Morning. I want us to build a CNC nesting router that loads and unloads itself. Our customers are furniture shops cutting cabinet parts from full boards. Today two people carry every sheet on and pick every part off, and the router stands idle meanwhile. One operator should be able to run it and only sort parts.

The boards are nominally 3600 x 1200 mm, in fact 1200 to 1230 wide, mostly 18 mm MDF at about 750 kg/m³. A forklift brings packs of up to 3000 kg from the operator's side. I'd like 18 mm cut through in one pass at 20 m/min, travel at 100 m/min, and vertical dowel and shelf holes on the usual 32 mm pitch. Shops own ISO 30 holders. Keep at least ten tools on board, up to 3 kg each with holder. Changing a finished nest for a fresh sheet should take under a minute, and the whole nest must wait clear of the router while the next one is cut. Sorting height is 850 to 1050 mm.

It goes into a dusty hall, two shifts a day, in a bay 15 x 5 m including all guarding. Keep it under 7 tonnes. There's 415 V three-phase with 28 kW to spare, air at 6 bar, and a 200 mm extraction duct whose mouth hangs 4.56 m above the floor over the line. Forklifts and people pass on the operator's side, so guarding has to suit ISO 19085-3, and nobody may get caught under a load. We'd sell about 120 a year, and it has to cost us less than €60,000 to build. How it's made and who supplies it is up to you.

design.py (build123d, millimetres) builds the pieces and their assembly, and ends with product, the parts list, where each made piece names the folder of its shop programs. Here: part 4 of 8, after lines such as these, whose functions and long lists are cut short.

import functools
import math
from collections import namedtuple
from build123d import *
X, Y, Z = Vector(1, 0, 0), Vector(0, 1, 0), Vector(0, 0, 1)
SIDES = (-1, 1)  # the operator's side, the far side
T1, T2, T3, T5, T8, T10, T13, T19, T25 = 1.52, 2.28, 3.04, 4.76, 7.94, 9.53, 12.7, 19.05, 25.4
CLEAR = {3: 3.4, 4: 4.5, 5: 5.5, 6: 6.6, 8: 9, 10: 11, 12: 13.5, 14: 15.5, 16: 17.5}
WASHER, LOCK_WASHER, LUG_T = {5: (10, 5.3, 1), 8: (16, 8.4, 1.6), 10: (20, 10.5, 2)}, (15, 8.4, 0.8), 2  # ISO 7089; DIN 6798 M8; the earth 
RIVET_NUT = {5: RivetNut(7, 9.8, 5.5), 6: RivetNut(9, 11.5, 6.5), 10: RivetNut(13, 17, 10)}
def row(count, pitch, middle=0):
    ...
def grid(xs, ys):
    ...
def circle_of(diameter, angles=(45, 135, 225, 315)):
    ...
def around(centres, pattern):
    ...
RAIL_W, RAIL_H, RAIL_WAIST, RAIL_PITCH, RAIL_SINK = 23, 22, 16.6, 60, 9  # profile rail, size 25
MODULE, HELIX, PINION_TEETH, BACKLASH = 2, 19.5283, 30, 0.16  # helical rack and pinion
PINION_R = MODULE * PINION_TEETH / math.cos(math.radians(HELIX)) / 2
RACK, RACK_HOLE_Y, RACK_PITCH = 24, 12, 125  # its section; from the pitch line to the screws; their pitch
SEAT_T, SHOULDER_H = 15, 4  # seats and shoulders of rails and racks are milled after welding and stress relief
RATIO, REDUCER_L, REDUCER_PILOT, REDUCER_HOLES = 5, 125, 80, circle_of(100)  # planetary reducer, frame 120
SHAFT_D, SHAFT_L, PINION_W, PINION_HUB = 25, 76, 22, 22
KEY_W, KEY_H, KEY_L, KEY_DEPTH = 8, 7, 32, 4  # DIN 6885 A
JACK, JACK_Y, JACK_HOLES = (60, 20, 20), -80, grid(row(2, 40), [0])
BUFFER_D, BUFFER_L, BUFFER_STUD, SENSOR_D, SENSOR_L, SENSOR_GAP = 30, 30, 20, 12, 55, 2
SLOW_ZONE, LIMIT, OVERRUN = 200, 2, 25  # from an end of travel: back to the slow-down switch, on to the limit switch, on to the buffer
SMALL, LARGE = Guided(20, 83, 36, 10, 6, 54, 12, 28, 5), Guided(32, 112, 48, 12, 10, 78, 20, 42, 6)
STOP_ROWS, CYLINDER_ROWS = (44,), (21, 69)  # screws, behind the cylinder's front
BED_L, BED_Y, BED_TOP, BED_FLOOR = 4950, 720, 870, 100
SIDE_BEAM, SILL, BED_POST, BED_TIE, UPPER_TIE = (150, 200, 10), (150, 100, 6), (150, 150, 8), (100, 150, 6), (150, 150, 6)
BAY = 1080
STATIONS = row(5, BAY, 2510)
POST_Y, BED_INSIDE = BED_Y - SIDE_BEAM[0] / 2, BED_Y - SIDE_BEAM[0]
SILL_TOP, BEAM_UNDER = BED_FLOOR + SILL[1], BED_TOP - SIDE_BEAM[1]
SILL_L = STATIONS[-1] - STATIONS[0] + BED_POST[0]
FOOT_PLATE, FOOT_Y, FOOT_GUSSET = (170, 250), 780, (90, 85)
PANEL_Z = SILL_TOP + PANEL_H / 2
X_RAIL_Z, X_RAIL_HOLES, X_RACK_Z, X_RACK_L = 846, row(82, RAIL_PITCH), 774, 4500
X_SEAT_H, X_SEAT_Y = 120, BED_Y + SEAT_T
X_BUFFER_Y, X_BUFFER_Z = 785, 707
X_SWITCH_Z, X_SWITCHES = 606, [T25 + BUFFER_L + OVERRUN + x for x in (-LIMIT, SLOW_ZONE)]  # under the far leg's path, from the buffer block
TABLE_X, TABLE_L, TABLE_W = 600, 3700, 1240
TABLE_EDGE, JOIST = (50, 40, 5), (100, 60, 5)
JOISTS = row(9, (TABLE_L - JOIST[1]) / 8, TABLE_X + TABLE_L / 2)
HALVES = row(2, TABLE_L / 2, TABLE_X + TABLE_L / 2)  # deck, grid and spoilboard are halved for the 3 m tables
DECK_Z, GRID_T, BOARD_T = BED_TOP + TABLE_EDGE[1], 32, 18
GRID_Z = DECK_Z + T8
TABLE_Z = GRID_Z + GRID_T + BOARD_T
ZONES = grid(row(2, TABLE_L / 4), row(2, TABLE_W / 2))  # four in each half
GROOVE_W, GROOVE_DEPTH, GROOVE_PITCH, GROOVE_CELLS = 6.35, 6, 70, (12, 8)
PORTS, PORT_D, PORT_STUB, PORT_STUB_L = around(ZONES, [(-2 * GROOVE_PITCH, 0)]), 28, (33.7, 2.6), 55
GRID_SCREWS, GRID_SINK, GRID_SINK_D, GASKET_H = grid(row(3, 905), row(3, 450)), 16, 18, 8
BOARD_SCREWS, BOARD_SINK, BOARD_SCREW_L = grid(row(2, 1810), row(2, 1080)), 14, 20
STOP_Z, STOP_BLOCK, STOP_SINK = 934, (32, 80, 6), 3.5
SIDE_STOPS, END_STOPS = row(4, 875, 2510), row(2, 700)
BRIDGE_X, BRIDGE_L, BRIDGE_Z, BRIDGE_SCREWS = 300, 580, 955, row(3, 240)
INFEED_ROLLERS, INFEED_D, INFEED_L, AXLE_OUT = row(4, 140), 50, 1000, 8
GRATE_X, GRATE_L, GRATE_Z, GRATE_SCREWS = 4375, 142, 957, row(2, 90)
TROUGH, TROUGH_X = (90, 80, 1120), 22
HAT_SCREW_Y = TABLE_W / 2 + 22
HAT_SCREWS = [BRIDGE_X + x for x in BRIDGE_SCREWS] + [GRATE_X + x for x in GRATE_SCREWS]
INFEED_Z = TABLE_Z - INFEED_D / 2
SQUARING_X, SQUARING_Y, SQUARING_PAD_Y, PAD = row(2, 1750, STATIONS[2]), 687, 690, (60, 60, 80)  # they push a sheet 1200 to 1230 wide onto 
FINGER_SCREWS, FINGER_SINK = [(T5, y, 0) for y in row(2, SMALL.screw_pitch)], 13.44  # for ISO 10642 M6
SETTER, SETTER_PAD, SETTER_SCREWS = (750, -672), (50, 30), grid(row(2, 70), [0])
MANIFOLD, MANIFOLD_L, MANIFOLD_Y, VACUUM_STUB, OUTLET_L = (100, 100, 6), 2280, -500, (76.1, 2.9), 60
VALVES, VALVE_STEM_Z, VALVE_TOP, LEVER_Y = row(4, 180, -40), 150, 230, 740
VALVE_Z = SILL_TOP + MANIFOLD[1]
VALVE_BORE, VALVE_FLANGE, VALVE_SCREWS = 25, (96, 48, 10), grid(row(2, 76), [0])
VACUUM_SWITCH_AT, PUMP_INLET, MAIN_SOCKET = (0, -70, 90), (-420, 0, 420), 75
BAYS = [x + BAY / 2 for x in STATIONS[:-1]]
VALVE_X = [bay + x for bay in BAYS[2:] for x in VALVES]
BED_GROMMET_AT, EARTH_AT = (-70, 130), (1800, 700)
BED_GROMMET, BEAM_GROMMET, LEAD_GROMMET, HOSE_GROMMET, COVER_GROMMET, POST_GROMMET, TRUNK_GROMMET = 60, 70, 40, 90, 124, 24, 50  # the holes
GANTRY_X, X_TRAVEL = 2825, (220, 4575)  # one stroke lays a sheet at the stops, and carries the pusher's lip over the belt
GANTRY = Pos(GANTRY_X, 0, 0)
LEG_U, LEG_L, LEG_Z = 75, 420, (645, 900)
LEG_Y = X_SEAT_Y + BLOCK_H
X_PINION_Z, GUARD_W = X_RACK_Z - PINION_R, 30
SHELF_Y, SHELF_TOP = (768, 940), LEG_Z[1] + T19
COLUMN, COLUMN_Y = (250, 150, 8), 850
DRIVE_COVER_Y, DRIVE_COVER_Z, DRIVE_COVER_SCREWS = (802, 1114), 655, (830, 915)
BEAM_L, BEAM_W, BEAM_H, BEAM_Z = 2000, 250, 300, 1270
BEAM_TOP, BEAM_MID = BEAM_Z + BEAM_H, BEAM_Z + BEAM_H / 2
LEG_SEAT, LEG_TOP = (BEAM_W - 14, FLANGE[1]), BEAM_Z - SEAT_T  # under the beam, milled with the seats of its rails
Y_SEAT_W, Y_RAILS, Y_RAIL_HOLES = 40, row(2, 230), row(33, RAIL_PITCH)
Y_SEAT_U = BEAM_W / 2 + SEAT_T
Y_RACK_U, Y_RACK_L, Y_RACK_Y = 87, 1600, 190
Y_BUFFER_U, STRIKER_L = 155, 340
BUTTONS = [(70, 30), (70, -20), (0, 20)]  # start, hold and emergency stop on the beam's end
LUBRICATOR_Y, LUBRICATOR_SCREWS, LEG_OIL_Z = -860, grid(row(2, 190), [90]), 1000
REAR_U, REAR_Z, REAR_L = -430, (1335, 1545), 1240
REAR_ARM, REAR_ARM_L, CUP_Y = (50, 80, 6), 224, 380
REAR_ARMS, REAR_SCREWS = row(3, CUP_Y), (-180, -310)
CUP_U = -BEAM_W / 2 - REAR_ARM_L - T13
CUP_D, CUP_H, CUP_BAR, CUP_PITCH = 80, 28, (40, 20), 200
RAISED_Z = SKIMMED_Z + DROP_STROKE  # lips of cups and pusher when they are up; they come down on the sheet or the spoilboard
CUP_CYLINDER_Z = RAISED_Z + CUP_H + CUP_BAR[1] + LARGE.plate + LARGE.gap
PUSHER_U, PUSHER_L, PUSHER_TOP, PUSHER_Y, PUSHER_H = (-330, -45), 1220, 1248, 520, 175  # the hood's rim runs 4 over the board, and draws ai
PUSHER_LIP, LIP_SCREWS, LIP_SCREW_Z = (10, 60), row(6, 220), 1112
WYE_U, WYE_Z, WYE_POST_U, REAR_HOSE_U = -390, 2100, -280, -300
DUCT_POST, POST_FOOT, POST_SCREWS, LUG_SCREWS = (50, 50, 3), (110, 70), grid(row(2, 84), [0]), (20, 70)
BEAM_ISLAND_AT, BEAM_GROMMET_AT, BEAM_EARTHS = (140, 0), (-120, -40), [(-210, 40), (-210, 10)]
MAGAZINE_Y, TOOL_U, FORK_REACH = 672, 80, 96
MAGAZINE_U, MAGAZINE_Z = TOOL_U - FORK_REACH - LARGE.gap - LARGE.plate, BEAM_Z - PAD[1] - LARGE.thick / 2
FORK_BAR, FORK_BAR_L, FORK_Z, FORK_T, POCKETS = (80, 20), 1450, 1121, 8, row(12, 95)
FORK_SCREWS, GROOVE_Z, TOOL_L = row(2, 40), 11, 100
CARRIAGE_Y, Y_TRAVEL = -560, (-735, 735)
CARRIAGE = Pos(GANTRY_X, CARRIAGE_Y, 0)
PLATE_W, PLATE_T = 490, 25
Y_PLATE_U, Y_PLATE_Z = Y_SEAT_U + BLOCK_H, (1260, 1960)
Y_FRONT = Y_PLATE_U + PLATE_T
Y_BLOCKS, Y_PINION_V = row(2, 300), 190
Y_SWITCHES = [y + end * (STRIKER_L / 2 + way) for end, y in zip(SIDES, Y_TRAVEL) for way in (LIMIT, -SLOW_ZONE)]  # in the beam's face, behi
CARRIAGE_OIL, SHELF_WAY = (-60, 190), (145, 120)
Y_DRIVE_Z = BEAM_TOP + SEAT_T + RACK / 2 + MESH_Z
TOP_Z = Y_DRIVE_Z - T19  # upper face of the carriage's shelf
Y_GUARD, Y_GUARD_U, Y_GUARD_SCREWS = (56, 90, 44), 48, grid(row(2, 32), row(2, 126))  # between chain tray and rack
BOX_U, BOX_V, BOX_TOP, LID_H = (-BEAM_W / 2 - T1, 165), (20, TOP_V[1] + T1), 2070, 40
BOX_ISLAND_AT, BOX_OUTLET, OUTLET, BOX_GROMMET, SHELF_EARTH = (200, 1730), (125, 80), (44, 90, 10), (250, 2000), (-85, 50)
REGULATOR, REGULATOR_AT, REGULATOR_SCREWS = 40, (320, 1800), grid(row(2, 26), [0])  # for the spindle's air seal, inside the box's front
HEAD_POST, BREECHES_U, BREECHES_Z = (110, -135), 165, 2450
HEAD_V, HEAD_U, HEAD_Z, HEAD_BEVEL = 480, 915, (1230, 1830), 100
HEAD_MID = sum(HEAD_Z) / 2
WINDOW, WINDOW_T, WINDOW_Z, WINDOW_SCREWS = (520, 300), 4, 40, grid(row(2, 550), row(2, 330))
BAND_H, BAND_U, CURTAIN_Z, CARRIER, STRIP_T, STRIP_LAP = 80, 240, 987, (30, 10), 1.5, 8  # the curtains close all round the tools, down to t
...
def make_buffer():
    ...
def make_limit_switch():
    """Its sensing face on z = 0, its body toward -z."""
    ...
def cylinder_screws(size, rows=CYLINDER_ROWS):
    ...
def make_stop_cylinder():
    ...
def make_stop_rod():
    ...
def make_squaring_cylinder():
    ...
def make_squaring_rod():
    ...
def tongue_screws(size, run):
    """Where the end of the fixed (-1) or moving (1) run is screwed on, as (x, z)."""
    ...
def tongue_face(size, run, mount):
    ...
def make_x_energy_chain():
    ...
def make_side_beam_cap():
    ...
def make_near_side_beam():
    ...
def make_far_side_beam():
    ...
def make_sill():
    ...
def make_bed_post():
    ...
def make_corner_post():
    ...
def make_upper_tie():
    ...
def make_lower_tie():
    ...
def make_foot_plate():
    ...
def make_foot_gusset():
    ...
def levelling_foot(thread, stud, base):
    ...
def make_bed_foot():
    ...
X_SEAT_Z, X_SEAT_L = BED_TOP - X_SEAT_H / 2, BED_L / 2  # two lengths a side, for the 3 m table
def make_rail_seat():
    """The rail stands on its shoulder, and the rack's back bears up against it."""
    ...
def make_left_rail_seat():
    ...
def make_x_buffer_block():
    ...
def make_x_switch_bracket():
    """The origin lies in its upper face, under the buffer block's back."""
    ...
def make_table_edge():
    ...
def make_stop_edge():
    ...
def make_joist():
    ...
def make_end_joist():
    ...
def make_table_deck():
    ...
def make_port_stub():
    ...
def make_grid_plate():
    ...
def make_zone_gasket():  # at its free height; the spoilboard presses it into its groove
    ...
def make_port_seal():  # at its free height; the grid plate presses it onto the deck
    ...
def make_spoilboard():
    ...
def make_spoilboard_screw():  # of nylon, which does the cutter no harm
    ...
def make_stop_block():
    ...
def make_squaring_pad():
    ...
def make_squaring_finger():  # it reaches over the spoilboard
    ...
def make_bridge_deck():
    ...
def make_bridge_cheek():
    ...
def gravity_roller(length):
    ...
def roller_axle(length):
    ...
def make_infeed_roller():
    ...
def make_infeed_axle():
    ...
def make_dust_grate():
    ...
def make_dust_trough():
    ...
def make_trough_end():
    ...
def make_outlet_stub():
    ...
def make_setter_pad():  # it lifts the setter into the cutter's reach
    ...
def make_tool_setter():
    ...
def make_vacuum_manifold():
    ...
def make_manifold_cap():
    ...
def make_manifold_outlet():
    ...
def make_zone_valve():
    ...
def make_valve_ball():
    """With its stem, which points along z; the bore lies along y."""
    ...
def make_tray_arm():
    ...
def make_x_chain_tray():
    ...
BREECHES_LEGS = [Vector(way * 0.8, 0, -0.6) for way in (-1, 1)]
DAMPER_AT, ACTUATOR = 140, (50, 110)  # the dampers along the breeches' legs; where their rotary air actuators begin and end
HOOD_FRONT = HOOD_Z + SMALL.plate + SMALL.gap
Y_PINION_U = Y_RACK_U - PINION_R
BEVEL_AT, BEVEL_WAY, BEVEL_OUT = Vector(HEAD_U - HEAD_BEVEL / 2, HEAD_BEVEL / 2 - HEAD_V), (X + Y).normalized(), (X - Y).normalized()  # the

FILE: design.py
@piece
def make_trip_flag():  # the switch sees its foot only while the bar hangs down
    """The origin lies in the foot's upper face, under the switch."""
    with BuildPart() as flag:
        folded(T5, 2 * (-TRIP_SENSOR - PLATFORM_TUBE[0] / 2), Plane.XZ, (16, 0), (-32, 0), (-32, TRIP_DROP + 70))
    return flag.part


@piece
def make_trip_hanger():
    """Shoulder screw 12 x 80; its shoulder seats on z = 0."""
    with BuildPart() as screw:
        turned((0, -16), (5, -16), (5, 0), (6, 0), (6, TRIP_DROP), (9, TRIP_DROP), (9, TRIP_DROP + 8), (0, TRIP_DROP + 8))
        with BuildSketch(Plane.XY.offset(TRIP_DROP + 8)):
            RegularPolygon(3, 6, major_radius=False)
        extrude(amount=-5, mode=Mode.SUBTRACT)
    return screw.part


@piece
def make_sheet():
    return blank(*SHEET)


@piece
def make_floor_plate():
    with BuildPart() as part:
        plate(FLOOR_PLATE, FLOOR_PLATE, FLOOR_T, 10)
        holes(FLOOR_HOLES, CLEAR[10] + 1)
    return part.part


def concrete_screw(grip):  # drawn down to the floor only
    with BuildPart() as screw:
        turned((0, -grip), (5, -grip), (5, 0), (11, 0), (11, 2), (0, 2))
        with BuildSketch():
            RegularPolygon(7.5, 6, major_radius=False)
        extrude(amount=10)
    return screw.part


@piece
def make_floor_anchor():
    return concrete_screw(FLOOR_T)


@piece
def make_lift_anchor():
    return concrete_screw(ANCHOR_Z + T13)


@piece
def make_back_stop():
    return sawn(box_tube, BACK_STOP, BACK_STOP_H - PLATFORM_Z, ALONG_Z)


@piece
def make_back_stop_strip():  # the pack is pushed against it
    return blank(STOP_STRIP_W, BACK_STOP_H - BEARER_TOP - 10, T19, 6)


@piece
def make_mast():
    with BuildPart() as mast:
        box_tube(MAST, MAST_H - FLOOR_T, ALONG_Z)
        holes([(x, -MAST[1] / 2, STACK_SENSOR_Z + z - (MAST_H + FLOOR_T) / 2) for x, z in STACK_SENSOR_SCREWS], RIVET_NUT[6].hole, MAST[2], -Y)
    return mast.part


@piece
def make_stack_sensor():
    with BuildPart() as sensor:
        plate(*STACK_SENSOR, 8)
        windows([(0, 0)], *STACK_WINDOW, 4, Plane.XY.offset(STACK_SENSOR[2]), 1.5)
        counterbores(level(STACK_SENSOR_SCREWS, STACK_SENSOR[2]), 6, STACK_SENSOR[2] - 10)
    return sensor.part


def tube_plug(size):
    wide, deep, wall = size
    with BuildPart() as plug:
        plate(wide, deep, PLUG_T, 2 * wall)
        with BuildSketch():
            RectangleRounded(wide - 2 * wall, deep - 2 * wall, wall)
        extrude(amount=-14)
    return plug.part


@piece
def make_bearer_plug():
    return tube_plug(BEARER)


@piece
def make_back_stop_plug():
    return tube_plug(BACK_STOP)


@piece
def make_post_plug():
    return tube_plug(MAST)


@piece
def make_cable_ramp():
    with BuildPart() as ramp:
        with BuildSketch(ALONG_X):
            Polygon((-50, 0), (-10, 0), (-10, 18), (10, 18), (10, 0), (50, 0), (50, 3), (18, 28), (-18, 28), (-50, 3), align=None)
        extrude(amount=(RAMP_X[1] - RAMP_X[0]) / 2, both=True)
    return ramp.part


# ================================================================ Outfeed conveyor
BELT_INSIDE = BELT_Y - BELT_FRAME[0] / 2
BELT_LEG_Z = (BELT_FOOT_Z + T10, BELT_FRAME_Z - BELT_FRAME[1] / 2)
SKIRT_MID = SKIRT_Z + SKIRT_H / 2
CHEEK_BOLTS = [(x, z + BELT_FRAME_Z - DRUM_Z) for x, z in CHEEK_SCREWS]


@piece
def make_belt_frame():
    with BuildPart() as tube:
        box_tube(BELT_FRAME, BELT_FRAME_L, ALONG_X)
        holes([(end * (DRUMS[1] - BELT_X - x), -BELT_FRAME[0] / 2, z) for end in SIDES for x, z in CHEEK_SCREWS], RIVET_NUT[10].hole, BELT_FRAME[2], -Y)
    return tube.part


@piece
def make_belt_tie():
    return sawn(box_tube, BELT_TUBE, 2 * BELT_INSIDE, ALONG_Y)


@piece
def make_slider_sheet():
    return blank(BELT_FRAME_L / 2, BELT_W + 60, T2)


@piece
def make_belt_leg():
    with BuildPart() as leg:
        box_tube(BELT_TUBE, BELT_LEG_Z[1] - BELT_LEG_Z[0], ALONG_Z)
        pitch = BELT_LEGS[1] - BELT_LEGS[0]
        holes([(x - math.copysign(pitch / 2, x), -BELT_TUBE[1] / 2, SKIRT_MID + z - sum(BELT_LEG_Z) / 2) for x, z in SKIRT_SCREWS], RIVET_NUT[5].hole, BELT_TUBE[2], -Y)
    return leg.part


@piece
def make_leg_nut_plate():
    with BuildPart() as part:
        plate(*BELT_TUBE[:2], T10, 6)
        Hole(6)
    return part.part


@piece
def make_belt_foot():
    return levelling_foot(12, 60, 60)


@piece
def make_belt_skirt():
    with BuildPart() as skirt:
        plate(BELT_LEGS[1] - BELT_LEGS[0] - 3, SKIRT_H - 2, T2, 3)
        holes(SKIRT_SCREWS, CLEAR[5] + 1)
    return skirt.part


@piece
def make_drum_cheek():
    """The origin lies on the drum's axis; turned over, it serves the other side."""
    with BuildPart() as cheek:
        low = BELT_LEG_Z[1] + 2
        plate(CHEEK[1] - CHEEK[0], CHEEK_TOP - low, T10, 10, (sum(CHEEK) / 2, (CHEEK_TOP + low) / 2 - DRUM_Z))
        Hole(20)
        holes(grid(FLANGE_UNIT_BOLTS, [0]), CLEAR[14])
        holes([(TORQUE_ARM, 0)], 10)
        holes([BELT_EYE], SENSOR_D)
        blind_taps([(x, CHEEK_TOP - DRUM_Z, T10 / 2) for x in DRUM_COVER_SCREWS], 5, 10, Y)
        windows(CHEEK_BOLTS, CLEAR[10] + 30, CLEAR[10], CLEAR[10])
    return cheek.part


@piece
def make_take_up_block():
    with BuildPart() as part:
        flat_bar(TAKE_UP[1::-1], TAKE_UP[2], ALONG_X)
        holes([(0, 0, 0)], 12, out=X)
    return part.part


@piece
def make_take_up_pad():  # it widens the cheek's end to the whole tip of the screw
    return sawn(flat_bar, TAKE_UP_PAD[:2], TAKE_UP_PAD[2], ALONG_X)


@piece
def make_drum_cover():
    """The origin lies over the drum's axis, on the cheek's inner upper edge; the belt lies toward +y."""
    with BuildPart() as cover:
        wall, axis = CHEEK_Y - DRUM_COVER_Y - T2, DRUM_Z - CHEEK_TOP
        folded(T2, DRUM_COVER_L, ALONG_X, (-T10 - 4, 0), (wall, 0), (wall, axis - NIP_BAR[0] / 2))
        windows([(0, axis - 30)], 38, 98, 19, Plane.XZ.offset(-wall), 5)
        holes(grid(DRUM_COVER_SCREWS, [-T10 / 2]), CLEAR[5])
    return cover.part


@piece
def make_nip_bar():  # it fills the belt's loop in front of a drum
    return sawn(flat_bar, NIP_BAR, 2 * DRUM_COVER_Y, ALONG_Y)


@piece
def make_return_hanger():
    """The origin lies on the roller's axis."""
    with BuildPart() as hanger:
        block(row(2, RETURN_HANGER), (-RETURN_HANGER / 2, BELT_LEG_Z[1] - RETURN_Z), (0, T5))
        Hole(CLEAR[6] / 2)
    return hanger.part


@piece
def make_return_roller():
    return gravity_roller(RETURN_L)


@piece
def make_return_axle():
    return roller_axle(RETURN_L)


@piece
def make_drum_shell():
    return sawn(round_tube, DRUM, DRUM_L, ALONG_Z)


def drum_stub(length):
    """Its origin lies in the shell's end."""
    plug, seat, r = DRUM[0] / 2 - DRUM[1] - 0.2, CHEEK_Y - FLANGE_UNIT_H - DRUM_L / 2, SHAFT_D / 2
    turned((0, -STUB_PLUG), (plug - 1, -STUB_PLUG), (plug, 1 - STUB_PLUG), (plug, 0), (35, 0), (35, STUB_COLLAR), (16, STUB_COLLAR), (16, seat), (r, seat), (r, length - 1), (r - 1, length), (0, length))


@piece
def make_drum_stub():
    with BuildPart() as stub:
        drum_stub(STUB_L)
    return stub.part


GEAR_KEY = at(0, KEY_DEPTH - SHAFT_D / 2, GEAR_Y + GEAR_W / 2 - DRUM_L / 2)


@piece
def make_drive_stub():
    with BuildPart() as stub:
        drum_stub(DRIVE_STUB_L)
        add(GEAR_KEY * key(GEAR_KEY_L), mode=Mode.SUBTRACT)
    return stub.part


@piece
def make_drum_key():
    return key(GEAR_KEY_L)


@piece
def make_flange_unit():
    with BuildPart() as housing:
        (length, wide), ear = FLANGE_UNIT, (FLANGE_UNIT[0] - 2 * FLANGE_UNIT_BOLTS[1]) / 2
        lean = math.degrees(math.acos((wide / 2 - ear) / FLANGE_UNIT_BOLTS[1]))
        (a, b), (c, d) = circle_of(wide, [lean])[0], circle_of(2 * ear, [lean])[0]
        half = [(a, -b), (FLANGE_UNIT_BOLTS[1] + c, -d), (FLANGE_UNIT_BOLTS[1] + c, d), (a, b)]
        with BuildSketch():
            Polygon(*half, *[(-x, -y) for x, y in half], align=None)
            Circle(wide / 2)
            with Locations(*grid(FLANGE_UNIT_BOLTS, [0])):
                Circle(ear)
        extrude(amount=FLANGE_UNIT_T)
        turned((0, FLANGE_UNIT_T), (32, FLANGE_UNIT_T), (31, 27), (0, 27))
        Hole(16.9)
        holes([(0, 0, 27)], 46, 3)
        holes(grid(FLANGE_UNIT_BOLTS, [0]), 16)
    return housing.part


@piece
def make_flange_unit_ring():
    with BuildPart() as race:
        turned((SHAFT_D / 2, 1.7), (16.85, 1.7), (16.85, FLANGE_UNIT_H), (SHAFT_D / 2, FLANGE_UNIT_H))
        for way in (Y, X):
            holes([way * 17 + Z * GRUB_Z], 6, 8, way)
    return race.part


@piece
def make_belt():
    with BuildPart() as band:
        with BuildSketch(Plane.XZ):
            SlotCenterToCenter(DRUMS[1] - DRUMS[0], DRUM[0] + 2 * BELT_T)
            SlotCenterToCenter(DRUMS[1] - DRUMS[0], DRUM[0], mode=Mode.SUBTRACT)
        extrude(amount=BELT_W / 2, both=True)
    return band.part

@piece
def make_belt_gear_motor():
    """The origin lies on the hollow shaft's inner end; the torque arm points along x, the motor toward -y."""
    with BuildPart() as case:
        with Locations((0, 0, 4)):
            add(blank(174, 144, GEAR_W - 8, 18, (-15, 0)))
        with BuildSketch(Plane.XY.offset(4)):
            with Locations((TORQUE_ARM / 2, 0)):
                SlotCenterToCenter(TORQUE_ARM, 44)
        extrude(amount=6)
        rod(32, (TORQUE_ARM, 0, CHEEK_Y + T10 - GEAR_Y), Z, TORQUE_BUSH)
        rod(120, (-63, -72, GEAR_W / 2), -Y, 24)
        rod(156, (-63, -96, GEAR_W / 2), -Y, 240)
        block((-108, -18), (-220, -120), (GEAR_W / 2 + 70, GEAR_W / 2 + 115))  # terminal box
        Hole(20.05)
        rod(121, (0, 0, 40), Z, 32, Mode.SUBTRACT)
        holes([(TORQUE_ARM, 0)], CLEAR[10])
    return case.part


@piece
def make_belt_gear_output():
    with BuildPart() as wheel:
        turned((SHAFT_D / 2, 0), (20, 0), (20, 40.1), (60, 40.1), (60, 71.9), (20, 71.9), (20, GEAR_W), (SHAFT_D / 2, GEAR_W))
        block(row(2, KEY_W), (0, KEY_DEPTH - KEY_H - SHAFT_D / 2 - 0.3), (0, GEAR_W), Mode.SUBTRACT)
    return wheel.part


# ================================================================ Guards, console and duct
@piece
def make_fence_post():
    with BuildPart() as post:
        box_tube(FENCE_POST, FENCE_H - FLOOR_T, ALONG_Z)
        holes([(x, FENCE_POST[1] / 2, z - (FENCE_H + FLOOR_T) / 2) for x, z in grid(row(2, 24), FENCE_TABS)], RIVET_NUT[6].hole, FENCE_POST[2], Y)
    return post.part


@piece
def make_fence_post_plug():
    return tube_plug(FENCE_POST)


def mesh_panel(pitch):
    """Its origin lies on the floor, half-way between the posts' backs; z points outward."""
    wide, high, bar, wire = pitch - FENCE_POST[0] - 6, FENCE_H - FENCE_LOW, 20, 3
    with BuildPart() as panel:
        with BuildSketch(Plane.XY.offset(-bar)):
            with Locations((0, (FENCE_LOW + FENCE_H) / 2)):
                Rectangle(wide, high)
                Rectangle(wide - 2 * bar, high - 2 * bar, mode=Mode.SUBTRACT)
            with Locations((0, FENCE_MID)):
                Rectangle(wide, bar)
        extrude(amount=bar)
        for side, z in grid(SIDES, FENCE_TABS):
            block((side * (wide / 2 - bar), side * (pitch / 2 - 1)), (z - 20, z + 20), (0, 3))
        holes(grid(row(2, pitch - 24), FENCE_TABS), CLEAR[6])
        with BuildSketch(Plane.XY.offset(-bar / 2)):
            for low, top in ((FENCE_LOW + bar, FENCE_MID - bar / 2), (FENCE_MID + bar / 2, FENCE_H - bar)):
                across, up = wide - 2 * bar + wire, top - low + wire
                counts = round(across / MESH[0]), round(up / MESH[1])
                with Locations((0, (low + top) / 2)):
                    Rectangle(across + wire, up + wire)
                    with GridLocations(across / counts[0], up / counts[1], *counts):
                        Rectangle(across / counts[0] - wire, up / counts[1] - wire, mode=Mode.SUBTRACT)
        extrude(amount=wire)
    return panel.part


@piece
def make_fence_panel():
    return mesh_panel(FENCE_PITCH)


@piece
def make_corner_fence_panel():
    return mesh_panel(FENCE_POSTS[0] - CORNER_POST)


BARRIER_LEGS = grid(row(2, BARRIER_GAP), row(2, BARRIER_L - BARRIER_TUBE[0]))


@piece
def make_barrier_leg():
    return sawn(box_tube, BARRIER_TUBE, BARRIER_H - BARRIER_TUBE[0] - FLOOR_T, ALONG_Z)


@piece
def make_barrier_top_rail():
    return sawn(box_tube, BARRIER_TUBE, BARRIER_L + BARRIER_NOSE, ALONG_Y)


@piece
def make_barrier_low_rail():
    return sawn(box_tube, BARRIER_TUBE, BARRIER_L - 2 * BARRIER_TUBE[0], ALONG_Y)


@piece
def make_barrier_spacer():
    return sawn(box_tube, BARRIER_TUBE, BARRIER_GAP - BARRIER_TUBE[0], ALONG_X)


@piece
def make_scanner_post():
    return sawn(box_tube, BARRIER_TUBE, SCANNER_Z - FLOOR_T - T8, ALONG_Z)


@piece
def make_area_scanner():
    with BuildPart() as scanner:
        plate(*POST_FOOT, 14, 6)
        plate(*SCANNER[:2], SCANNER[2] - 60, 12)
        turned((0, 0), (24, 0), (24, SCANNER[2] - 60), (32, SCANNER[2] - 14), (SCANNER[0] / 2, SCANNER[2] - 14), (SCANNER[0] / 2, SCANNER[2]), (0, SCANNER[2]))
        holes(POST_SCREWS, 6, 12, -Z)
    return scanner.part


@piece
def make_station_plate():
    with BuildPart() as part:
        plate(STATION[0], STATION_EARS[0], T8, 6)
        holes(STATION_SCREWS, 5)
    return part.part


@piece
def make_control_station():
    with BuildPart() as case:
        plate(STATION[0] / 2, *STATION_EARS, 6)
        plate(*STATION, 8)
        block(row(2, STATION[0] - 8), row(2, STATION[1] - 8), (4, STATION[2] - 10), Mode.SUBTRACT)
        holes(level(STATION_BUTTONS, STATION[2]), 22, 10)
        holes(STATION_SCREWS, CLEAR[5])
    return case.part


CONSOLE_H = CONSOLE[2] - FLOOR_T - T5


@piece
def make_console_shell():
    with BuildPart() as shell:
        x, y = CONSOLE[0] / 2, CONSOLE[1] / 2
        folded(T2, CONSOLE_H, ALONG_Z, (-x, 35 - y), (-x, -y), (x, -y), (x, y), (-x, y), (-x, y - 35))
        holes([(-x, v, z) for v, z in CONSOLE_SCREWS], RIVET_NUT[5].hole, T2, -X)
        holes([(0, y, CONSOLE_INLET - FLOOR_T - CONSOLE_H / 2)], LEAD_GROMMET, T2, Y)
    return shell.part


@piece
def make_console_grommet():
    return grommet(LEAD_GROMMET, T2)


@piece
def make_console_base():
    with BuildPart() as base:
        plate(*CONSOLE[:2], FLOOR_T, 2 * T2)
        holes(FLOOR_HOLES, CLEAR[10] + 1)
    return base.part


@piece
def make_console_top():
    with BuildPart() as top:
        plate(*CONSOLE[:2], T5, 2 * T2)
        windows(around([CONSOLE_POST_AT], [(0.3, 0)]), CONSOLE_POST[0] + 0.6, CONSOLE_POST[1] + 0.6, 2 * CONSOLE_POST[2])
        holes(CONSOLE_BUTTONS, 22.5)
    return top.part


@piece
def make_console_door():
    with BuildPart() as door:
        plate(CONSOLE[1] - 10, CONSOLE_H - 6, T2, 3)
        holes(CONSOLE_SCREWS, CLEAR[5] + 1)
    return door.part


@piece
def make_console_post():
    with BuildPart() as post:
        box_tube(CONSOLE_POST, CONSOLE_POST_H - FLOOR_T, ALONG_Z)  # it stands on the base, and passes the top
        middle = SCREEN_Z - (CONSOLE_POST_H + FLOOR_T) / 2
        inner_bolting([(0, 0, middle + z) for z in SCREEN_SCREWS], CONSOLE_POST, -Y)
        holes([(0, -CONSOLE_POST[1] / 2, z) for z in (middle, middle - SCREEN_Z + POST_INLET)], POST_GROMMET, CONSOLE_POST[2], -Y)
    return post.part


@piece
def make_post_grommet():
    return grommet(POST_GROMMET, CONSOLE_POST[2])


@piece
def make_operator_panel():
    """Its face looks along z; it is screwed on at -x."""
    with BuildPart() as case:
        plate(*SCREEN, 24)
        windows([(0, 0)], SCREEN[0] - 70, SCREEN[1] - 90, 4, Plane.XY.offset(SCREEN[2]), 3)
        holes([(-SCREEN[0] / 2, y, SCREEN[2] / 2) for y in SCREEN_SCREWS], 8, 16, -X)
    return case.part


@piece
def make_operator_screen():
    return blank(SCREEN[0] - 73, SCREEN[1] - 93, 3, 4)


@piece
def make_overhead_duct():
    """The origin lies in the mouth on which the hose hangs."""
    bend = 1.25 * MAIN_HOSE_D
    with BuildPart() as duct:
        with BuildLine(Plane.YZ):
            FilletPolyline((0, 0), (0, bend + 20), (DUCT_RUN, bend + 20), radius=bend)
        with BuildSketch():
            Circle(MAIN_HOSE_D / 2)
            Circle(MAIN_HOSE_D / 2 - 1, mode=Mode.SUBTRACT)
        sweep()
        rod(VACUUM_STUB[0], DUCT_BRANCH, Z, OUTLET_L + 10)  # branch for the dust trough
        rod(VACUUM_STUB[0] - 2 * VACUUM_STUB[1], DUCT_BRANCH, Z, OUTLET_L + 20, Mode.SUBTRACT)
    return duct.part


# ================================================================ Places
def both(x, y, z):
    """A place on each side of the line."""
    return [Pos(x, side * y, z) for side in SIDES]


def turned_out(x, y, z):
    """A place on each side, turned about z so that the piece's -y face looks outward."""
    return [at(x, side * y, z, Z, -side * X) for side in SIDES]


def flanks(x, y, z):
    return [flank(side, x, y, z) for side in SIDES]


def uprights(x, y, t, z):
    return [upright(side, x, y, t, z) for side in SIDES]


def each(places, spots=((0, 0),), z=0, up=Z):
    """Those spots of the same face in every place."""
    return [spot for place in places for spot in on(place, spots, z, up)]


def spots_of(places, spots, up=Z):
    return [place * at(*spot, up) for place in places for spot in spots]


def within(frame, places):
    return [frame * place for place in places]


def tongue_places(place, size, run, mount=1):
    face = tongue_face(size, run, mount) - run * mount * TONGUE_T
    return spots_of([place], [(x, face, z) for x, z in tongue_screws(size, run)], -run * mount * Y)


X_RAILS = flanks(BED_L / 2, X_SEAT_Y, X_RAIL_Z)
X_RACK_PLACES = flanks(BED_L / 2, X_SEAT_Y, X_RACK_Z)
X_BUFFER_X = [x + LEG_U + end * (LEG_L / 2 + OVERRUN + BUFFER_L + T25) for end, x in zip(SIDES, X_TRAVEL)]
X_BUFFERS = [at(x, side * X_BUFFER_Y, X_BUFFER_Z, -end * X, side * Y) for end, x in zip(SIDES, X_BUFFER_X) for side in SIDES]
X_BRACKETS = [at(x, X_BUFFER_Y, X_SWITCH_Z, Z, -end * X) for end, x in zip(SIDES, X_BUFFER_X)]
X_SEATS = flanks(BED_L / 2, BED_Y + SEAT_T / 2, X_SEAT_Z)
BED_FEET = [at(x, side * FOOT_Y, 0, Z, side * X) for x, side in grid(STATIONS, SIDES)]
HALF_TABLES = [Pos(x, 0, 0) for x in HALVES]
STOPS = [at(x, -TABLE_W / 2, STOP_Z, -Y, Z) for x in SIDE_STOPS] + [at(TABLE_X + TABLE_L, y, STOP_Z, X, Z) for y in END_STOPS]
STOP_BLOCKS = [place * at(SMALL.gap + SMALL.plate + STOP_BLOCK[2] / 2, 0, SMALL.thick / 2, X, -Z) for place in STOPS]
SQUARERS = [at(x, SQUARING_Y, BED_TOP + PAD[1], Z, -Y) for x in SQUARING_X]
FINGERS = each(SQUARERS, [(SMALL.gap + SMALL.plate, 0)], SMALL.thick / 2)
SETTER_AT = Pos(*SETTER, BED_TOP + SETTER_PAD[1])
INFEEDS = [at(BRIDGE_X + x, 0, INFEED_Z, Y) for x in INFEED_ROLLERS]
TROUGH_AT = Pos(GRATE_X + TROUGH_X, 0, GRATE_Z - T3)
NEAR_BAYS, FAR_BAYS = ([flank(side, x, BED_Y, PANEL_Z) for x in BAYS] for side in SIDES)
SERVICE = FAR_BAYS[1] * Pos(0, 0, T5)
EARTHS = [flank(1, EARTH_AT[0], BED_Y, EARTH_AT[1]), *[GANTRY * at(-BEAM_W / 2, y, BEAM_MID + z, -X) for y, z in BEAM_EARTHS], CARRIAGE * Pos(*SHELF_EARTH, TOP_Z), flank(1, LIFT_EARTH, LIFT_Y, CHANNEL[0] / 2)]
END_PANELS = [at(STATIONS[2] + end * SILL_L / 2, 0, PANEL_Z, end * X, end * Y) for end in SIDES]
MANIFOLD_AT = Pos(STATIONS[3], MANIFOLD_Y, SILL_TOP + MANIFOLD[1] / 2)
ZONE_VALVES = [Pos(x, MANIFOLD_Y, VALVE_Z) for x in VALVE_X]
VALVE_BALLS = each(ZONE_VALVES, z=VALVE_STEM_Z, up=-Y)
MAIN_VALVE = Pos(PUMP_X - MAIN_SOCKET, 0, 0) * Pos(*PUMP_INLET)
X_CHAIN_AT = at(*X_LOOP, Y, -X)

LEGS = within(GANTRY, flanks(LEG_U, LEG_Y, X_RAIL_Z))
LEG_FLANGES = within(GANTRY, both(0, COLUMN_Y, LEG_TOP - T19))
DRIVE_COVERS = within(GANTRY, turned_out(LEG_U, DRIVE_COVER_Y[1], SHELF_TOP))
CHAIN_ANGLE_AT = GANTRY * Pos(X_CHAIN_U, LEG_Y + T19, X_CHAIN_TOP)
DRIVES = within(GANTRY, flanks(LEG_U, LEG_Y + 2 * T19, X_PINION_Z)) + [CARRIAGE * at(Y_PINION_U, Y_PINION_V, Y_DRIVE_Z, Z, -Y)]  # near X, far X, Y
X_MESH, Y_MESH = GANTRY_X + LEG_U - BED_L / 2, Y_RACK_Y - CARRIAGE_Y - Y_PINION_V  # from the racks' middles to the pinions
MESHES = (X_MESH + X_RACK_L / 2, X_RACK_L / 2 - X_MESH, Y_MESH + Y_RACK_L / 2)
PINIONS = [drive * Rot(0, 0, math.degrees(way / PINION_R) % (360 / PINION_TEETH)) for drive, way in zip(DRIVES, MESHES)]
SERVOS = [drive * Pos(0, 0, REDUCER_L) * Rot(0, 0, turn) for drive, turn in zip(DRIVES, (0, 0, 180))]
JACKS = each(DRIVES, [(0, JACK_Y)], JACK[2] / 2 - T19)
BEAM_ENDS = [GANTRY * at(0, side * (BEAM_L / 2 + T3), BEAM_MID, side * Y, X) for side in SIDES]
BEAM_BUTTONS = [GANTRY * at(u, side * (BEAM_L / 2 + T3), BEAM_MID + z, side * Y) for u, z in BUTTONS for side in SIDES]
Y_RAIL_PLACES = [GANTRY * at(Y_SEAT_U, 0, BEAM_MID + z, X) for z in Y_RAILS]
Y_RACK_AT = GANTRY * at(Y_RACK_U, Y_RACK_Y, BEAM_TOP + SEAT_T, Z, -Y)
Y_BUFFERS = [GANTRY * at(Y_BUFFER_U, y + end * (STRIKER_L / 2 + OVERRUN + BUFFER_L + T25), BEAM_MID, -end * Y, X) for end, y in zip(SIDES, Y_TRAVEL)]
Y_SWITCH_PLACES = [GANTRY * at(BEAM_W / 2, y, BEAM_MID, X) for y in Y_SWITCHES]
Y_CHAIN_AT = GANTRY * at(*Y_LOOP, X, Y)
LUBRICATOR_AT = GANTRY * at(-BEAM_W / 2, LUBRICATOR_Y, BEAM_MID, -X, -Y)
BEAM_ISLAND = GANTRY * at(-BEAM_W / 2, BEAM_ISLAND_AT[0], BEAM_MID + BEAM_ISLAND_AT[1], -X, -Y)
REAR_ARM_PLACES = [GANTRY * Pos(-BEAM_W / 2 - REAR_ARM_L / 2, y, REAR_Z[1] - T1 - REAR_ARM[1] / 2) for y in REAR_ARMS]
REAR_COVER = GANTRY * Pos(REAR_U, 0, REAR_Z[1])
CUP_CYLINDERS = [GANTRY * at(CUP_U, side * CUP_Y, CUP_CYLINDER_Z, -X, -Z) for side in SIDES]
CUP_BARS = within(GANTRY, both(CUP_U - LARGE.thick / 2, CUP_Y, RAISED_Z + CUP_H))
CUPS = each(CUP_BARS, grid([0], row(2, CUP_PITCH)))
PUSHER_CYLINDERS = [GANTRY * at(-BEAM_W / 2, side * PUSHER_Y, PUSHER_TOP + LARGE.plate + LARGE.gap, -X, -Z) for side in SIDES]
PUSHER = GANTRY * Pos(PUSHER_U[1], 0, PUSHER_TOP)
LIP_PLACES = [GANTRY * at(PUSHER_U[1], y, LIP_SCREW_Z, X) for y in LIP_SCREWS]
WYE, WYE_FOOT = GANTRY * Pos(WYE_U, 0, WYE_Z), GANTRY * Pos(WYE_POST_U, 0, REAR_Z[1])
MAGAZINE_CYLINDERS = [GANTRY * at(MAGAZINE_U, side * MAGAZINE_Y, BEAM_Z - PAD[1], -Z, X) for side in SIDES]
FORKS = [GANTRY * Pos(TOOL_U, y, FORK_Z) for y in POCKETS]
STORED_TOOLS = each(FORKS[1:], z=GROOVE_Z - FORK_T / 2)

Y_PLATE, SLIDE = CARRIAGE * at(Y_PLATE_U, 0, BEAM_MID, X), CARRIAGE * at(SLIDE_U, 0, SLIDE_Z, X)
Z_RAIL_PLACES = [Y_PLATE * at(v, Z_RAIL_Z - BEAM_MID, PLATE_T, Z, Y) for v in Z_RAILS]
SCREW_AXIS = CARRIAGE * Pos(SCREW_U, 0, 0)
Z_MOTOR = SCREW_AXIS * Pos(0, 0, Y_PLATE_Z[1] + PLATE_T)
NUT_AT = SCREW_AXIS * Pos(0, 0, SLIDE_Z + HOUSING_H - HOUSING_L / 2)
BOX_AT, BOX_WALL = CARRIAGE * Pos(0, 0, TOP_Z), CARRIAGE * at(BOX_U[0], 0, 0, X)
PURGE = CARRIAGE * at(BOX_U[1], *REGULATOR_AT, -X, -Y)
Y_GUARD_AT = BOX_AT * Pos(Y_GUARD_U, Y_PINION_V, -T19)
HEAD_FOOT = CARRIAGE * at(*HEAD_POST, TOP_Z, Z, Y)
BREECHES = CARRIAGE * Pos(BREECHES_U, 0, BREECHES_Z)
DAMPERS = [BREECHES * at(*(way * DAMPER_AT), Y, way) * Rot(0, 0, 90 * k) for k, way in enumerate(BREECHES_LEGS)]  # the pusher's is open, the spindle's shut
DOOR = CARRIAGE * at(HEAD_U, 0, HEAD_MID, X)
WINDOW_PLACES = on(DOOR, around([(0, WINDOW_Z)], WINDOW_SCREWS), T2)
COVER_GUSSETS = [CARRIAGE * at(Y_FRONT + T2, side * (HEAD_V - T2), z + side * T2 / 2, -side * Z) for side in SIDES for z in (HEAD_Z[0] + BAND_H, HEAD_Z[1] - 8)]
FRONT_CURTAIN_AT = DOOR * Pos(0, CURTAIN_SCREW_Z - HEAD_MID, 0)
SIDE_CURTAINS = within(CARRIAGE, flanks(SIDE_CURTAIN_U, HEAD_V - T2, CURTAIN_SCREW_Z))
CORNER_CURTAINS = [CARRIAGE * at(BEVEL_AT.X, -side * BEVEL_AT.Y, CURTAIN_SCREW_Z, X + side * Y, Y - side * X) * Pos(0, 0, -T2) for side in SIDES]
REAR_CORNERS = [CARRIAGE * at(Y_FRONT, side * REAR_CORNER_V, CURTAIN_SCREW_Z, X) for side in SIDES]
REAR_CURTAIN_AT = GANTRY * at(TOOL_U - FORK_REACH, 0, REAR_CURTAIN_Z, X)
OIL_BARS = [*[GANTRY * at(-COLUMN[0] / 2, side * COLUMN_Y, LEG_OIL_Z, -X, -Y) for side in SIDES], Y_PLATE * at(*CARRIAGE_OIL, 0, -Z, -X), SLIDE * at(*SLIDE_OIL, 0, -Z, -X)]
Z_CHAIN_AT = CARRIAGE * at(*Z_LOOP, -Y, -Z)
NOSE = CARRIAGE * Pos(SPINDLE_U, SPINDLE_V, NOSE_Z)
HOOD_CYLINDER = CARRIAGE * at(SLIDE_FRONT, HOOD_V, HOOD_FRONT, X, -Z)
HOOD = CARRIAGE * Pos(SPINDLE_U, SPINDLE_V, HOOD_Z - T5)
DRILLS = CARRIAGE * Pos(DRILL_U, DRILL_V, DRILL_Z)
QUILL_PLACES = [place * Rot(0, 0, -45) for place in on(DRILLS, QUILLS)]


def fork_lugs(pin, y, grip, foot):
    """The two lugs of a pin that grips so wide about y, on each side; their feet lie toward foot."""
    return [at(pin.X, side * y + way * (grip / 2 - T19), pin.Z, way * Y, -foot) for side in SIDES for way in SIDES]


def fork_pins(pin, y, grip):
    """The pins go in from the middle outward."""
    return flanks(pin.X, y - grip / 2, pin.Z)


INNER_MID = INNER_Y + T25 / 2
OUTER_ARMS = within(OUTER, uprights(0, OUTER_Y, T25, 0))
INNER_ARMS = [INNER * at(0, side * INNER_MID - T25 / 2, 0, Y, X) for side in SIDES]
FOOT_PINS, ARM_PINS, RAM_PINS = fork_pins(FOOT_PIN, RAM_Y, RAM_GRIP), fork_pins(HEAD_PIN, INNER_MID, ARM_GRIP), fork_pins(RAM_TOP, RAM_Y, RAM_GRIP)
ARM_BOSSES = flanks(PIVOT_X, OUTER_Y - T25, PIVOT_Z)
LOW_ROLLERS, HIGH_ROLLERS = (flanks(ROLLER_X, ROLLER_Y - ROLLER_W / 2 - 0.2, pin.Z) for pin in (FOOT_PIN, HEAD_PIN))
RAM_BARRELS, RAM_RODS = ([at(pin.X, side * RAM_Y, pin.Z, -side * Y, RAM_WAY) for side in SIDES] for pin in (RAM_TOP, FOOT_PIN))
LIFT_ANCHORS = [Pos(x, side * (LIFT_Y + ANCHOR[1] / 2), ANCHOR_Z) for x, side in grid(ANCHORS, SIDES)]
TRIP_LUGS = [at(x, side * TRIP_Y, PLATFORM_Z - TRIP_DROP, Z, side * X) for x, side in grid(TRIP_HANGERS, SIDES)]
SHEET_X = PLATFORM_X + PLATFORM_L / 2 - 10 - SHEET[0] / 2
STACK_SENSOR_AT = at(MAST_X, MAST_Y - MAST[1] / 2, STACK_SENSOR_Z, -Y)

DRUM_ENDS = [flank(side, x, DRUM_L / 2, DRUM_Z) for x, side in grid(DRUMS, SIDES)]  # idler near and far, drive near and far
FLANGE_UNITS = [at(x, side * CHEEK_Y, DRUM_Z, -side * Y) for x, side in grid(DRUMS, SIDES)]
TAKE_UPS = [at(x - end * TAKE_UP_X, side * (CHEEK_Y + TAKE_UP[1] / 2), BELT_FRAME_Z, Z, -end * X) for end, x in zip(SIDES, DRUMS) for side in SIDES]
BELT_FEET = [Pos(x, side * BELT_Y, 0) for x, side in grid(BELT_LEGS, SIDES)]
SKIRTS = [flank(side, (a + b) / 2, CHEEK_Y, SKIRT_MID) for a, b in zip(BELT_LEGS, BELT_LEGS[1:]) for side in SIDES]
CHEEK_PLACES = [flank(side, x - end * dx, CHEEK_Y, DRUM_Z + z) for end, x in zip(SIDES, DRUMS) for side in SIDES for dx, z in CHEEK_BOLTS]
GEAR_MOTOR = flank(1, DRUMS[1], GEAR_Y, DRUM_Z)
RETURN_AT, RETURN_ENDS = at(RETURN_X, 0, RETURN_Z, Y), flanks(RETURN_X, RETURN_Y, RETURN_Z)
BELT_EYE_X = DRUMS[1] - BELT_EYE[0]
BELT_EYES = flanks(BELT_EYE_X, CHEEK_Y, DRUM_Z + BELT_EYE[1])
DRUM_COVERS = [place for x in DRUMS for place in turned_out(x, CHEEK_Y, CHEEK_TOP)]
STATION_PLACES = [at(FENCE_X - FENCE_POST[1] / 2, FENCE_RETURN[0] - 20, 1200, -X, -Y), at(BELT_LEGS[-1] + BELT_TUBE[0] / 2, -BELT_Y, 730, X)]

FENCE_PLACES = [Pos(x, FENCE_Y, 0) for x in (CORNER_POST, *FENCE_POSTS)] + [at(FENCE_X, y, 0, Z, Y) for y in FENCE_RETURN]
FENCE_PANELS = [flank(1, x + FENCE_PITCH / 2, FENCE_Y + FENCE_POST[1] / 2, 0) for x in FENCE_POSTS[:-1]]
FENCE_PANELS += [at(FENCE_X - FENCE_POST[1] / 2, y + FENCE_PITCH / 2, 0, -X, -Y) for y in FENCE_RETURN[:-1]]
CORNER_PANEL = flank(1, (CORNER_POST + FENCE_POSTS[0]) / 2, FENCE_Y + FENCE_POST[1] / 2, 0)
FENCE_FIXINGS = each(FENCE_PANELS, grid(row(2, FENCE_PITCH - 24), FENCE_TABS)) + on(CORNER_PANEL, grid(row(2, FENCE_POSTS[0] - CORNER_POST - 24), FENCE_TABS))
BARRIER_PLACES = [Pos(*spot, 0) for spot in BARRIERS]
BARRIER_ENDS = grid([0], row(2, BARRIER_L - BARRIER_TUBE[0]))
FLOOR_PLATES = [Pos(MAST_X, MAST_Y, 0), Pos(*SCANNER_AT, 0)] + each(BARRIER_PLACES, BARRIER_ENDS)
FLOOR_PLATES += [Pos((CORNER_POST + FENCE_X) / 2, (FENCE_Y + FENCE_RETURN[-1]) / 2, 0), *FENCE_PLACES[1:-1]]  # the corner's two posts share one
DESK = Pos(*CONSOLE_AT, 0)
DESK_POST, DESK_DOOR = DESK * Pos(*CONSOLE_POST_AT, 0), DESK * at(-CONSOLE[0] / 2, 0, FLOOR_T + CONSOLE_H / 2, -X, -Y)
DESK_BUTTONS = on(DESK, CONSOLE_BUTTONS, CONSOLE[2])
PANEL_AT = DESK_POST * at(SCREEN[2] / 2, -(CONSOLE_POST[1] + SCREEN[0]) / 2, SCREEN_Z, -X, -Y)

if __name__ == "__main__":
    assembly = Compound(children=[
        # Bed
        Pos(BED_L / 2, -POST_Y, BED_TOP - SIDE_BEAM[1] / 2) * make_near_side_beam(),  # Near side beam-1
        Pos(BED_L / 2, POST_Y, BED_TOP - SIDE_BEAM[1] / 2) * make_far_side_beam(),  # Far side beam-1
        *[at((1 + end) * BED_L / 2, side * POST_Y, BED_TOP - SIDE_BEAM[1] / 2, end * X) * make_side_beam_cap() for end, side in grid(SIDES, SIDES)],  # Side beam cap
        *[p * make_sill() for p in both(STATIONS[2], POST_Y, BED_FLOOR + SILL[1] / 2)],  # Sill
        *[p * make_bed_post() for x in STATIONS[1:-1] for p in turned_out(x, POST_Y, PANEL_Z)],  # Bed post
        *[at(STATIONS[2] + end * 2 * BAY, side * POST_Y, PANEL_Z, end * side * Z, -end * X) * make_corner_post() for end, side in grid(SIDES, SIDES)],  # Corner post
        *[Pos(x, 0, BEAM_UNDER - UPPER_TIE[0] / 2) * make_upper_tie() for x in STATIONS],  # Upper tie
        *[Pos(x, 0, BED_FLOOR + BED_TIE[0] / 2) * make_lower_tie() for x in STATIONS],  # Lower tie

        *[p * make_foot_plate() for p in each(BED_FEET, z=BED_FLOOR - T19)],  # Foot plate
        *[p * at(x - T13 / 2, BED_Y - FOOT_Y, BED_FLOOR, X, Y) * make_foot_gusset() for p in BED_FEET for x in row(2, 100)],  # Foot gusset
        *[p * make_bed_foot() for p in BED_FEET],  # Bed foot
        *[p * fastener("Bed foot nut") for p in each(BED_FEET, z=BED_FLOOR)],  # Bed foot nut
        *[p * make_rail_seat() for p in each(X_SEATS, [(X_SEAT_L / 2, 0)])],  # Rail seat
        *[p * make_left_rail_seat() for p in each(X_SEATS, [(-X_SEAT_L / 2, 0)])],  # Left rail seat
        *[p * make_x_rail() for p in X_RAILS],  # X rail
        *[p * make_x_rack() for p in X_RACK_PLACES],  # X rack
        *[p * fastener("X track screw") for p in each(X_RAILS, grid(X_RAIL_HOLES, [0]), RAIL_H - RAIL_SINK) + each(X_RACK_PLACES, rack_screws(X_RACK_L), RACK - RAIL_SINK)],  # Cap screw M6x25
        *[p * make_x_buffer_block() for p in X_BUFFERS],  # X buffer block
        *[p * named("X buffer", make_buffer()) for p in each(X_BUFFERS, z=T25)],  # X buffer
        *[p * make_x_switch_bracket() for p in X_BRACKETS],  # X switch bracket
        *[p * named("X limit switch", make_limit_switch()) for p in each(X_BRACKETS, grid(X_SWITCHES, [0]), LEG_Z[0] - SENSOR_GAP - X_SWITCH_Z)],  # X limit switch
        *[p * fastener("X switch nut") for p in each(X_BRACKETS, grid(X_SWITCHES, [0]))],  # Sensor nut
        *[Pos(x, (BED_Y + X_CHAIN_Y + X_TRAY[0] / 2) / 2, SILL_TOP - TRAY_ARM[0] / 2) * make_tray_arm() for x in TRAY_ARMS],  # Tray arm
        Pos(X_TRAY_X, X_CHAIN_Y, SILL_TOP) * make_x_chain_tray(),  # X chain tray-1
        X_CHAIN_AT * make_x_energy_chain(),  # X energy chain-1
        *[p * fastener("X tray screw") for p in tongue_places(X_CHAIN_AT, X_CHAIN, -1)],  # Cap screw M5x16
        *[p * fastener("X tray nut") for p in each(tongue_places(X_CHAIN_AT, X_CHAIN, -1), z=-TONGUE_T - X_TRAY[2], up=-Z)],  # X tray nut
        # Table
        Pos(TABLE_X + TABLE_L / 2, (TABLE_EDGE[0] - TABLE_W) / 2, BED_TOP + TABLE_EDGE[1] / 2) * make_stop_edge(),  # Stop edge-1
        Pos(TABLE_X + TABLE_L / 2, (TABLE_W - TABLE_EDGE[0]) / 2, BED_TOP + TABLE_EDGE[1] / 2) * make_table_edge(),  # Table edge-1
        *[Pos(x, 0, DECK_Z - JOIST[0] / 2) * make_joist() for x in JOISTS[:-1]],  # Joist
        Pos(JOISTS[-1], 0, DECK_Z - JOIST[0] / 2) * make_end_joist(),  # End joist-1
        *[p * make_table_deck() for p in each(HALF_TABLES, z=DECK_Z)],  # Table deck
        *[p * make_port_stub() for p in each(HALF_TABLES, PORTS, GRID_Z - 1 - PORT_STUB_L / 2)],  # Port stub
        *[p * make_port_seal() for p in each(HALF_TABLES, PORTS, GRID_Z)],  # Port seal
        *[p * make_grid_plate() for p in each(HALF_TABLES, z=GRID_Z)],  # Grid plate
        *[p * fastener("Grid washer") for p in each(HALF_TABLES, GRID_SCREWS, GRID_Z + GRID_T - GRID_SINK)],  # Grid washer
        *[p * fastener("Grid screw") for p in each(HALF_TABLES, GRID_SCREWS, GRID_Z + GRID_T - GRID_SINK + WASHER[8][2])],  # Grid screw
        *[p * make_zone_gasket() for p in each(HALF_TABLES, ZONES, GRID_Z + GRID_T - GROOVE_DEPTH)],  # Zone gasket
        *[p * make_spoilboard() for p in each(HALF_TABLES, z=GRID_Z + GRID_T)],  # Spoilboard
        *[p * make_spoilboard_screw() for p in each(HALF_TABLES, BOARD_SCREWS, TABLE_Z - BOARD_SINK)],  # Spoilboard screw
        *[p * make_stop_cylinder() for p in STOPS],  # Stop cylinder
        *[p * make_stop_rod() for p in STOPS],  # Stop rod
        *[p * make_stop_block() for p in STOP_BLOCKS],  # Stop block
        *[p * fastener("Stop block screw") for p in each(STOP_BLOCKS, grid([0], row(2, SMALL.screw_pitch)), STOP_BLOCK[2] / 2 - STOP_SINK)],  # Stop block screw
        *[at(x, SQUARING_PAD_Y, BED_TOP + PAD[1] / 2, Z, -Y) * make_squaring_pad() for x in SQUARING_X],  # Squaring pad
        *[p * make_squaring_cylinder() for p in SQUARERS],  # Squaring cylinder
        *[p * make_squaring_rod() for p in SQUARERS],  # Squaring rod
        *[p * fastener("Table cylinder screw") for p in each(STOPS, cylinder_screws(SMALL, STOP_ROWS), SMALL.thick) + each(SQUARERS, cylinder_screws(SMALL, CYLINDER_ROWS[:1]), SMALL.thick)],  # Table cylinder screw
        *[p * make_squaring_finger() for p in FINGERS],  # Squaring finger
        *[p * fastener("Finger screw") for p in spots_of(FINGERS, FINGER_SCREWS, X)],  # Finger screw
        Pos(BRIDGE_X, 0, BED_TOP) * make_bridge_deck(),  # Bridge deck-1
        *[p * make_bridge_cheek() for p in uprights(BRIDGE_X, INFEED_L / 2 + AXLE_OUT, T5, INFEED_Z)],  # Bridge cheek
        *[p * make_infeed_axle() for p in INFEEDS],  # Infeed axle
        *[p * make_infeed_roller() for p in INFEEDS],  # Infeed roller
        *[p * fastener("Infeed axle screw") for x in INFEED_ROLLERS for p in flanks(BRIDGE_X + x, INFEED_L / 2 + AXLE_OUT + T5, INFEED_Z)],  # Cap screw M6x16
        Pos(GRATE_X, 0, BED_TOP) * make_dust_grate(),  # Dust grate-1
        TROUGH_AT * make_dust_trough(),  # Dust trough-1
        *[p * make_trough_end() for p in within(TROUGH_AT, uprights(0, TROUGH[2] / 2, T1, 0))],  # Trough end
        TROUGH_AT * Pos(0, 0, -TROUGH[1] - OUTLET_L / 2) * make_outlet_stub(),  # Outlet stub-1
        *[p * fastener("Deck screw") for x in HAT_SCREWS for p in both(x, HAT_SCREW_Y, BED_TOP + T3)],  # Deck screw
        SETTER_AT * Pos(0, 0, -SETTER_PAD[1] / 2) * make_setter_pad(),  # Setter pad-1
        SETTER_AT * make_tool_setter(),  # Tool setter-1
        *[p * fastener("Tool setter screw") for p in on(SETTER_AT, SETTER_SCREWS, 10)],  # Tool setter screw
        # Vacuum, panels and services
        MANIFOLD_AT * make_vacuum_manifold(),  # Vacuum manifold-1
        MANIFOLD_AT * at(-MANIFOLD_L / 2, 0, 0, -X) * make_manifold_cap(),  # Manifold cap-1
        MANIFOLD_AT * at(MANIFOLD_L / 2, 0, 0, X) * make_manifold_outlet(),  # Manifold outlet-1
        MANIFOLD_AT * at(MANIFOLD_L / 2 + T5 + OUTLET_L / 2, 0, 0, X) * make_outlet_stub(),  # Outlet stub-2
        *[p * make_zone_valve() for p in ZONE_VALVES],  # Zone valve
        *[p * fastener("Zone valve screw") for p in each(ZONE_VALVES, VALVE_SCREWS, VALVE_FLANGE[2])],  # Cap screw M6x16
        *[p * make_valve_ball() for p in VALVE_BALLS],  # Valve ball
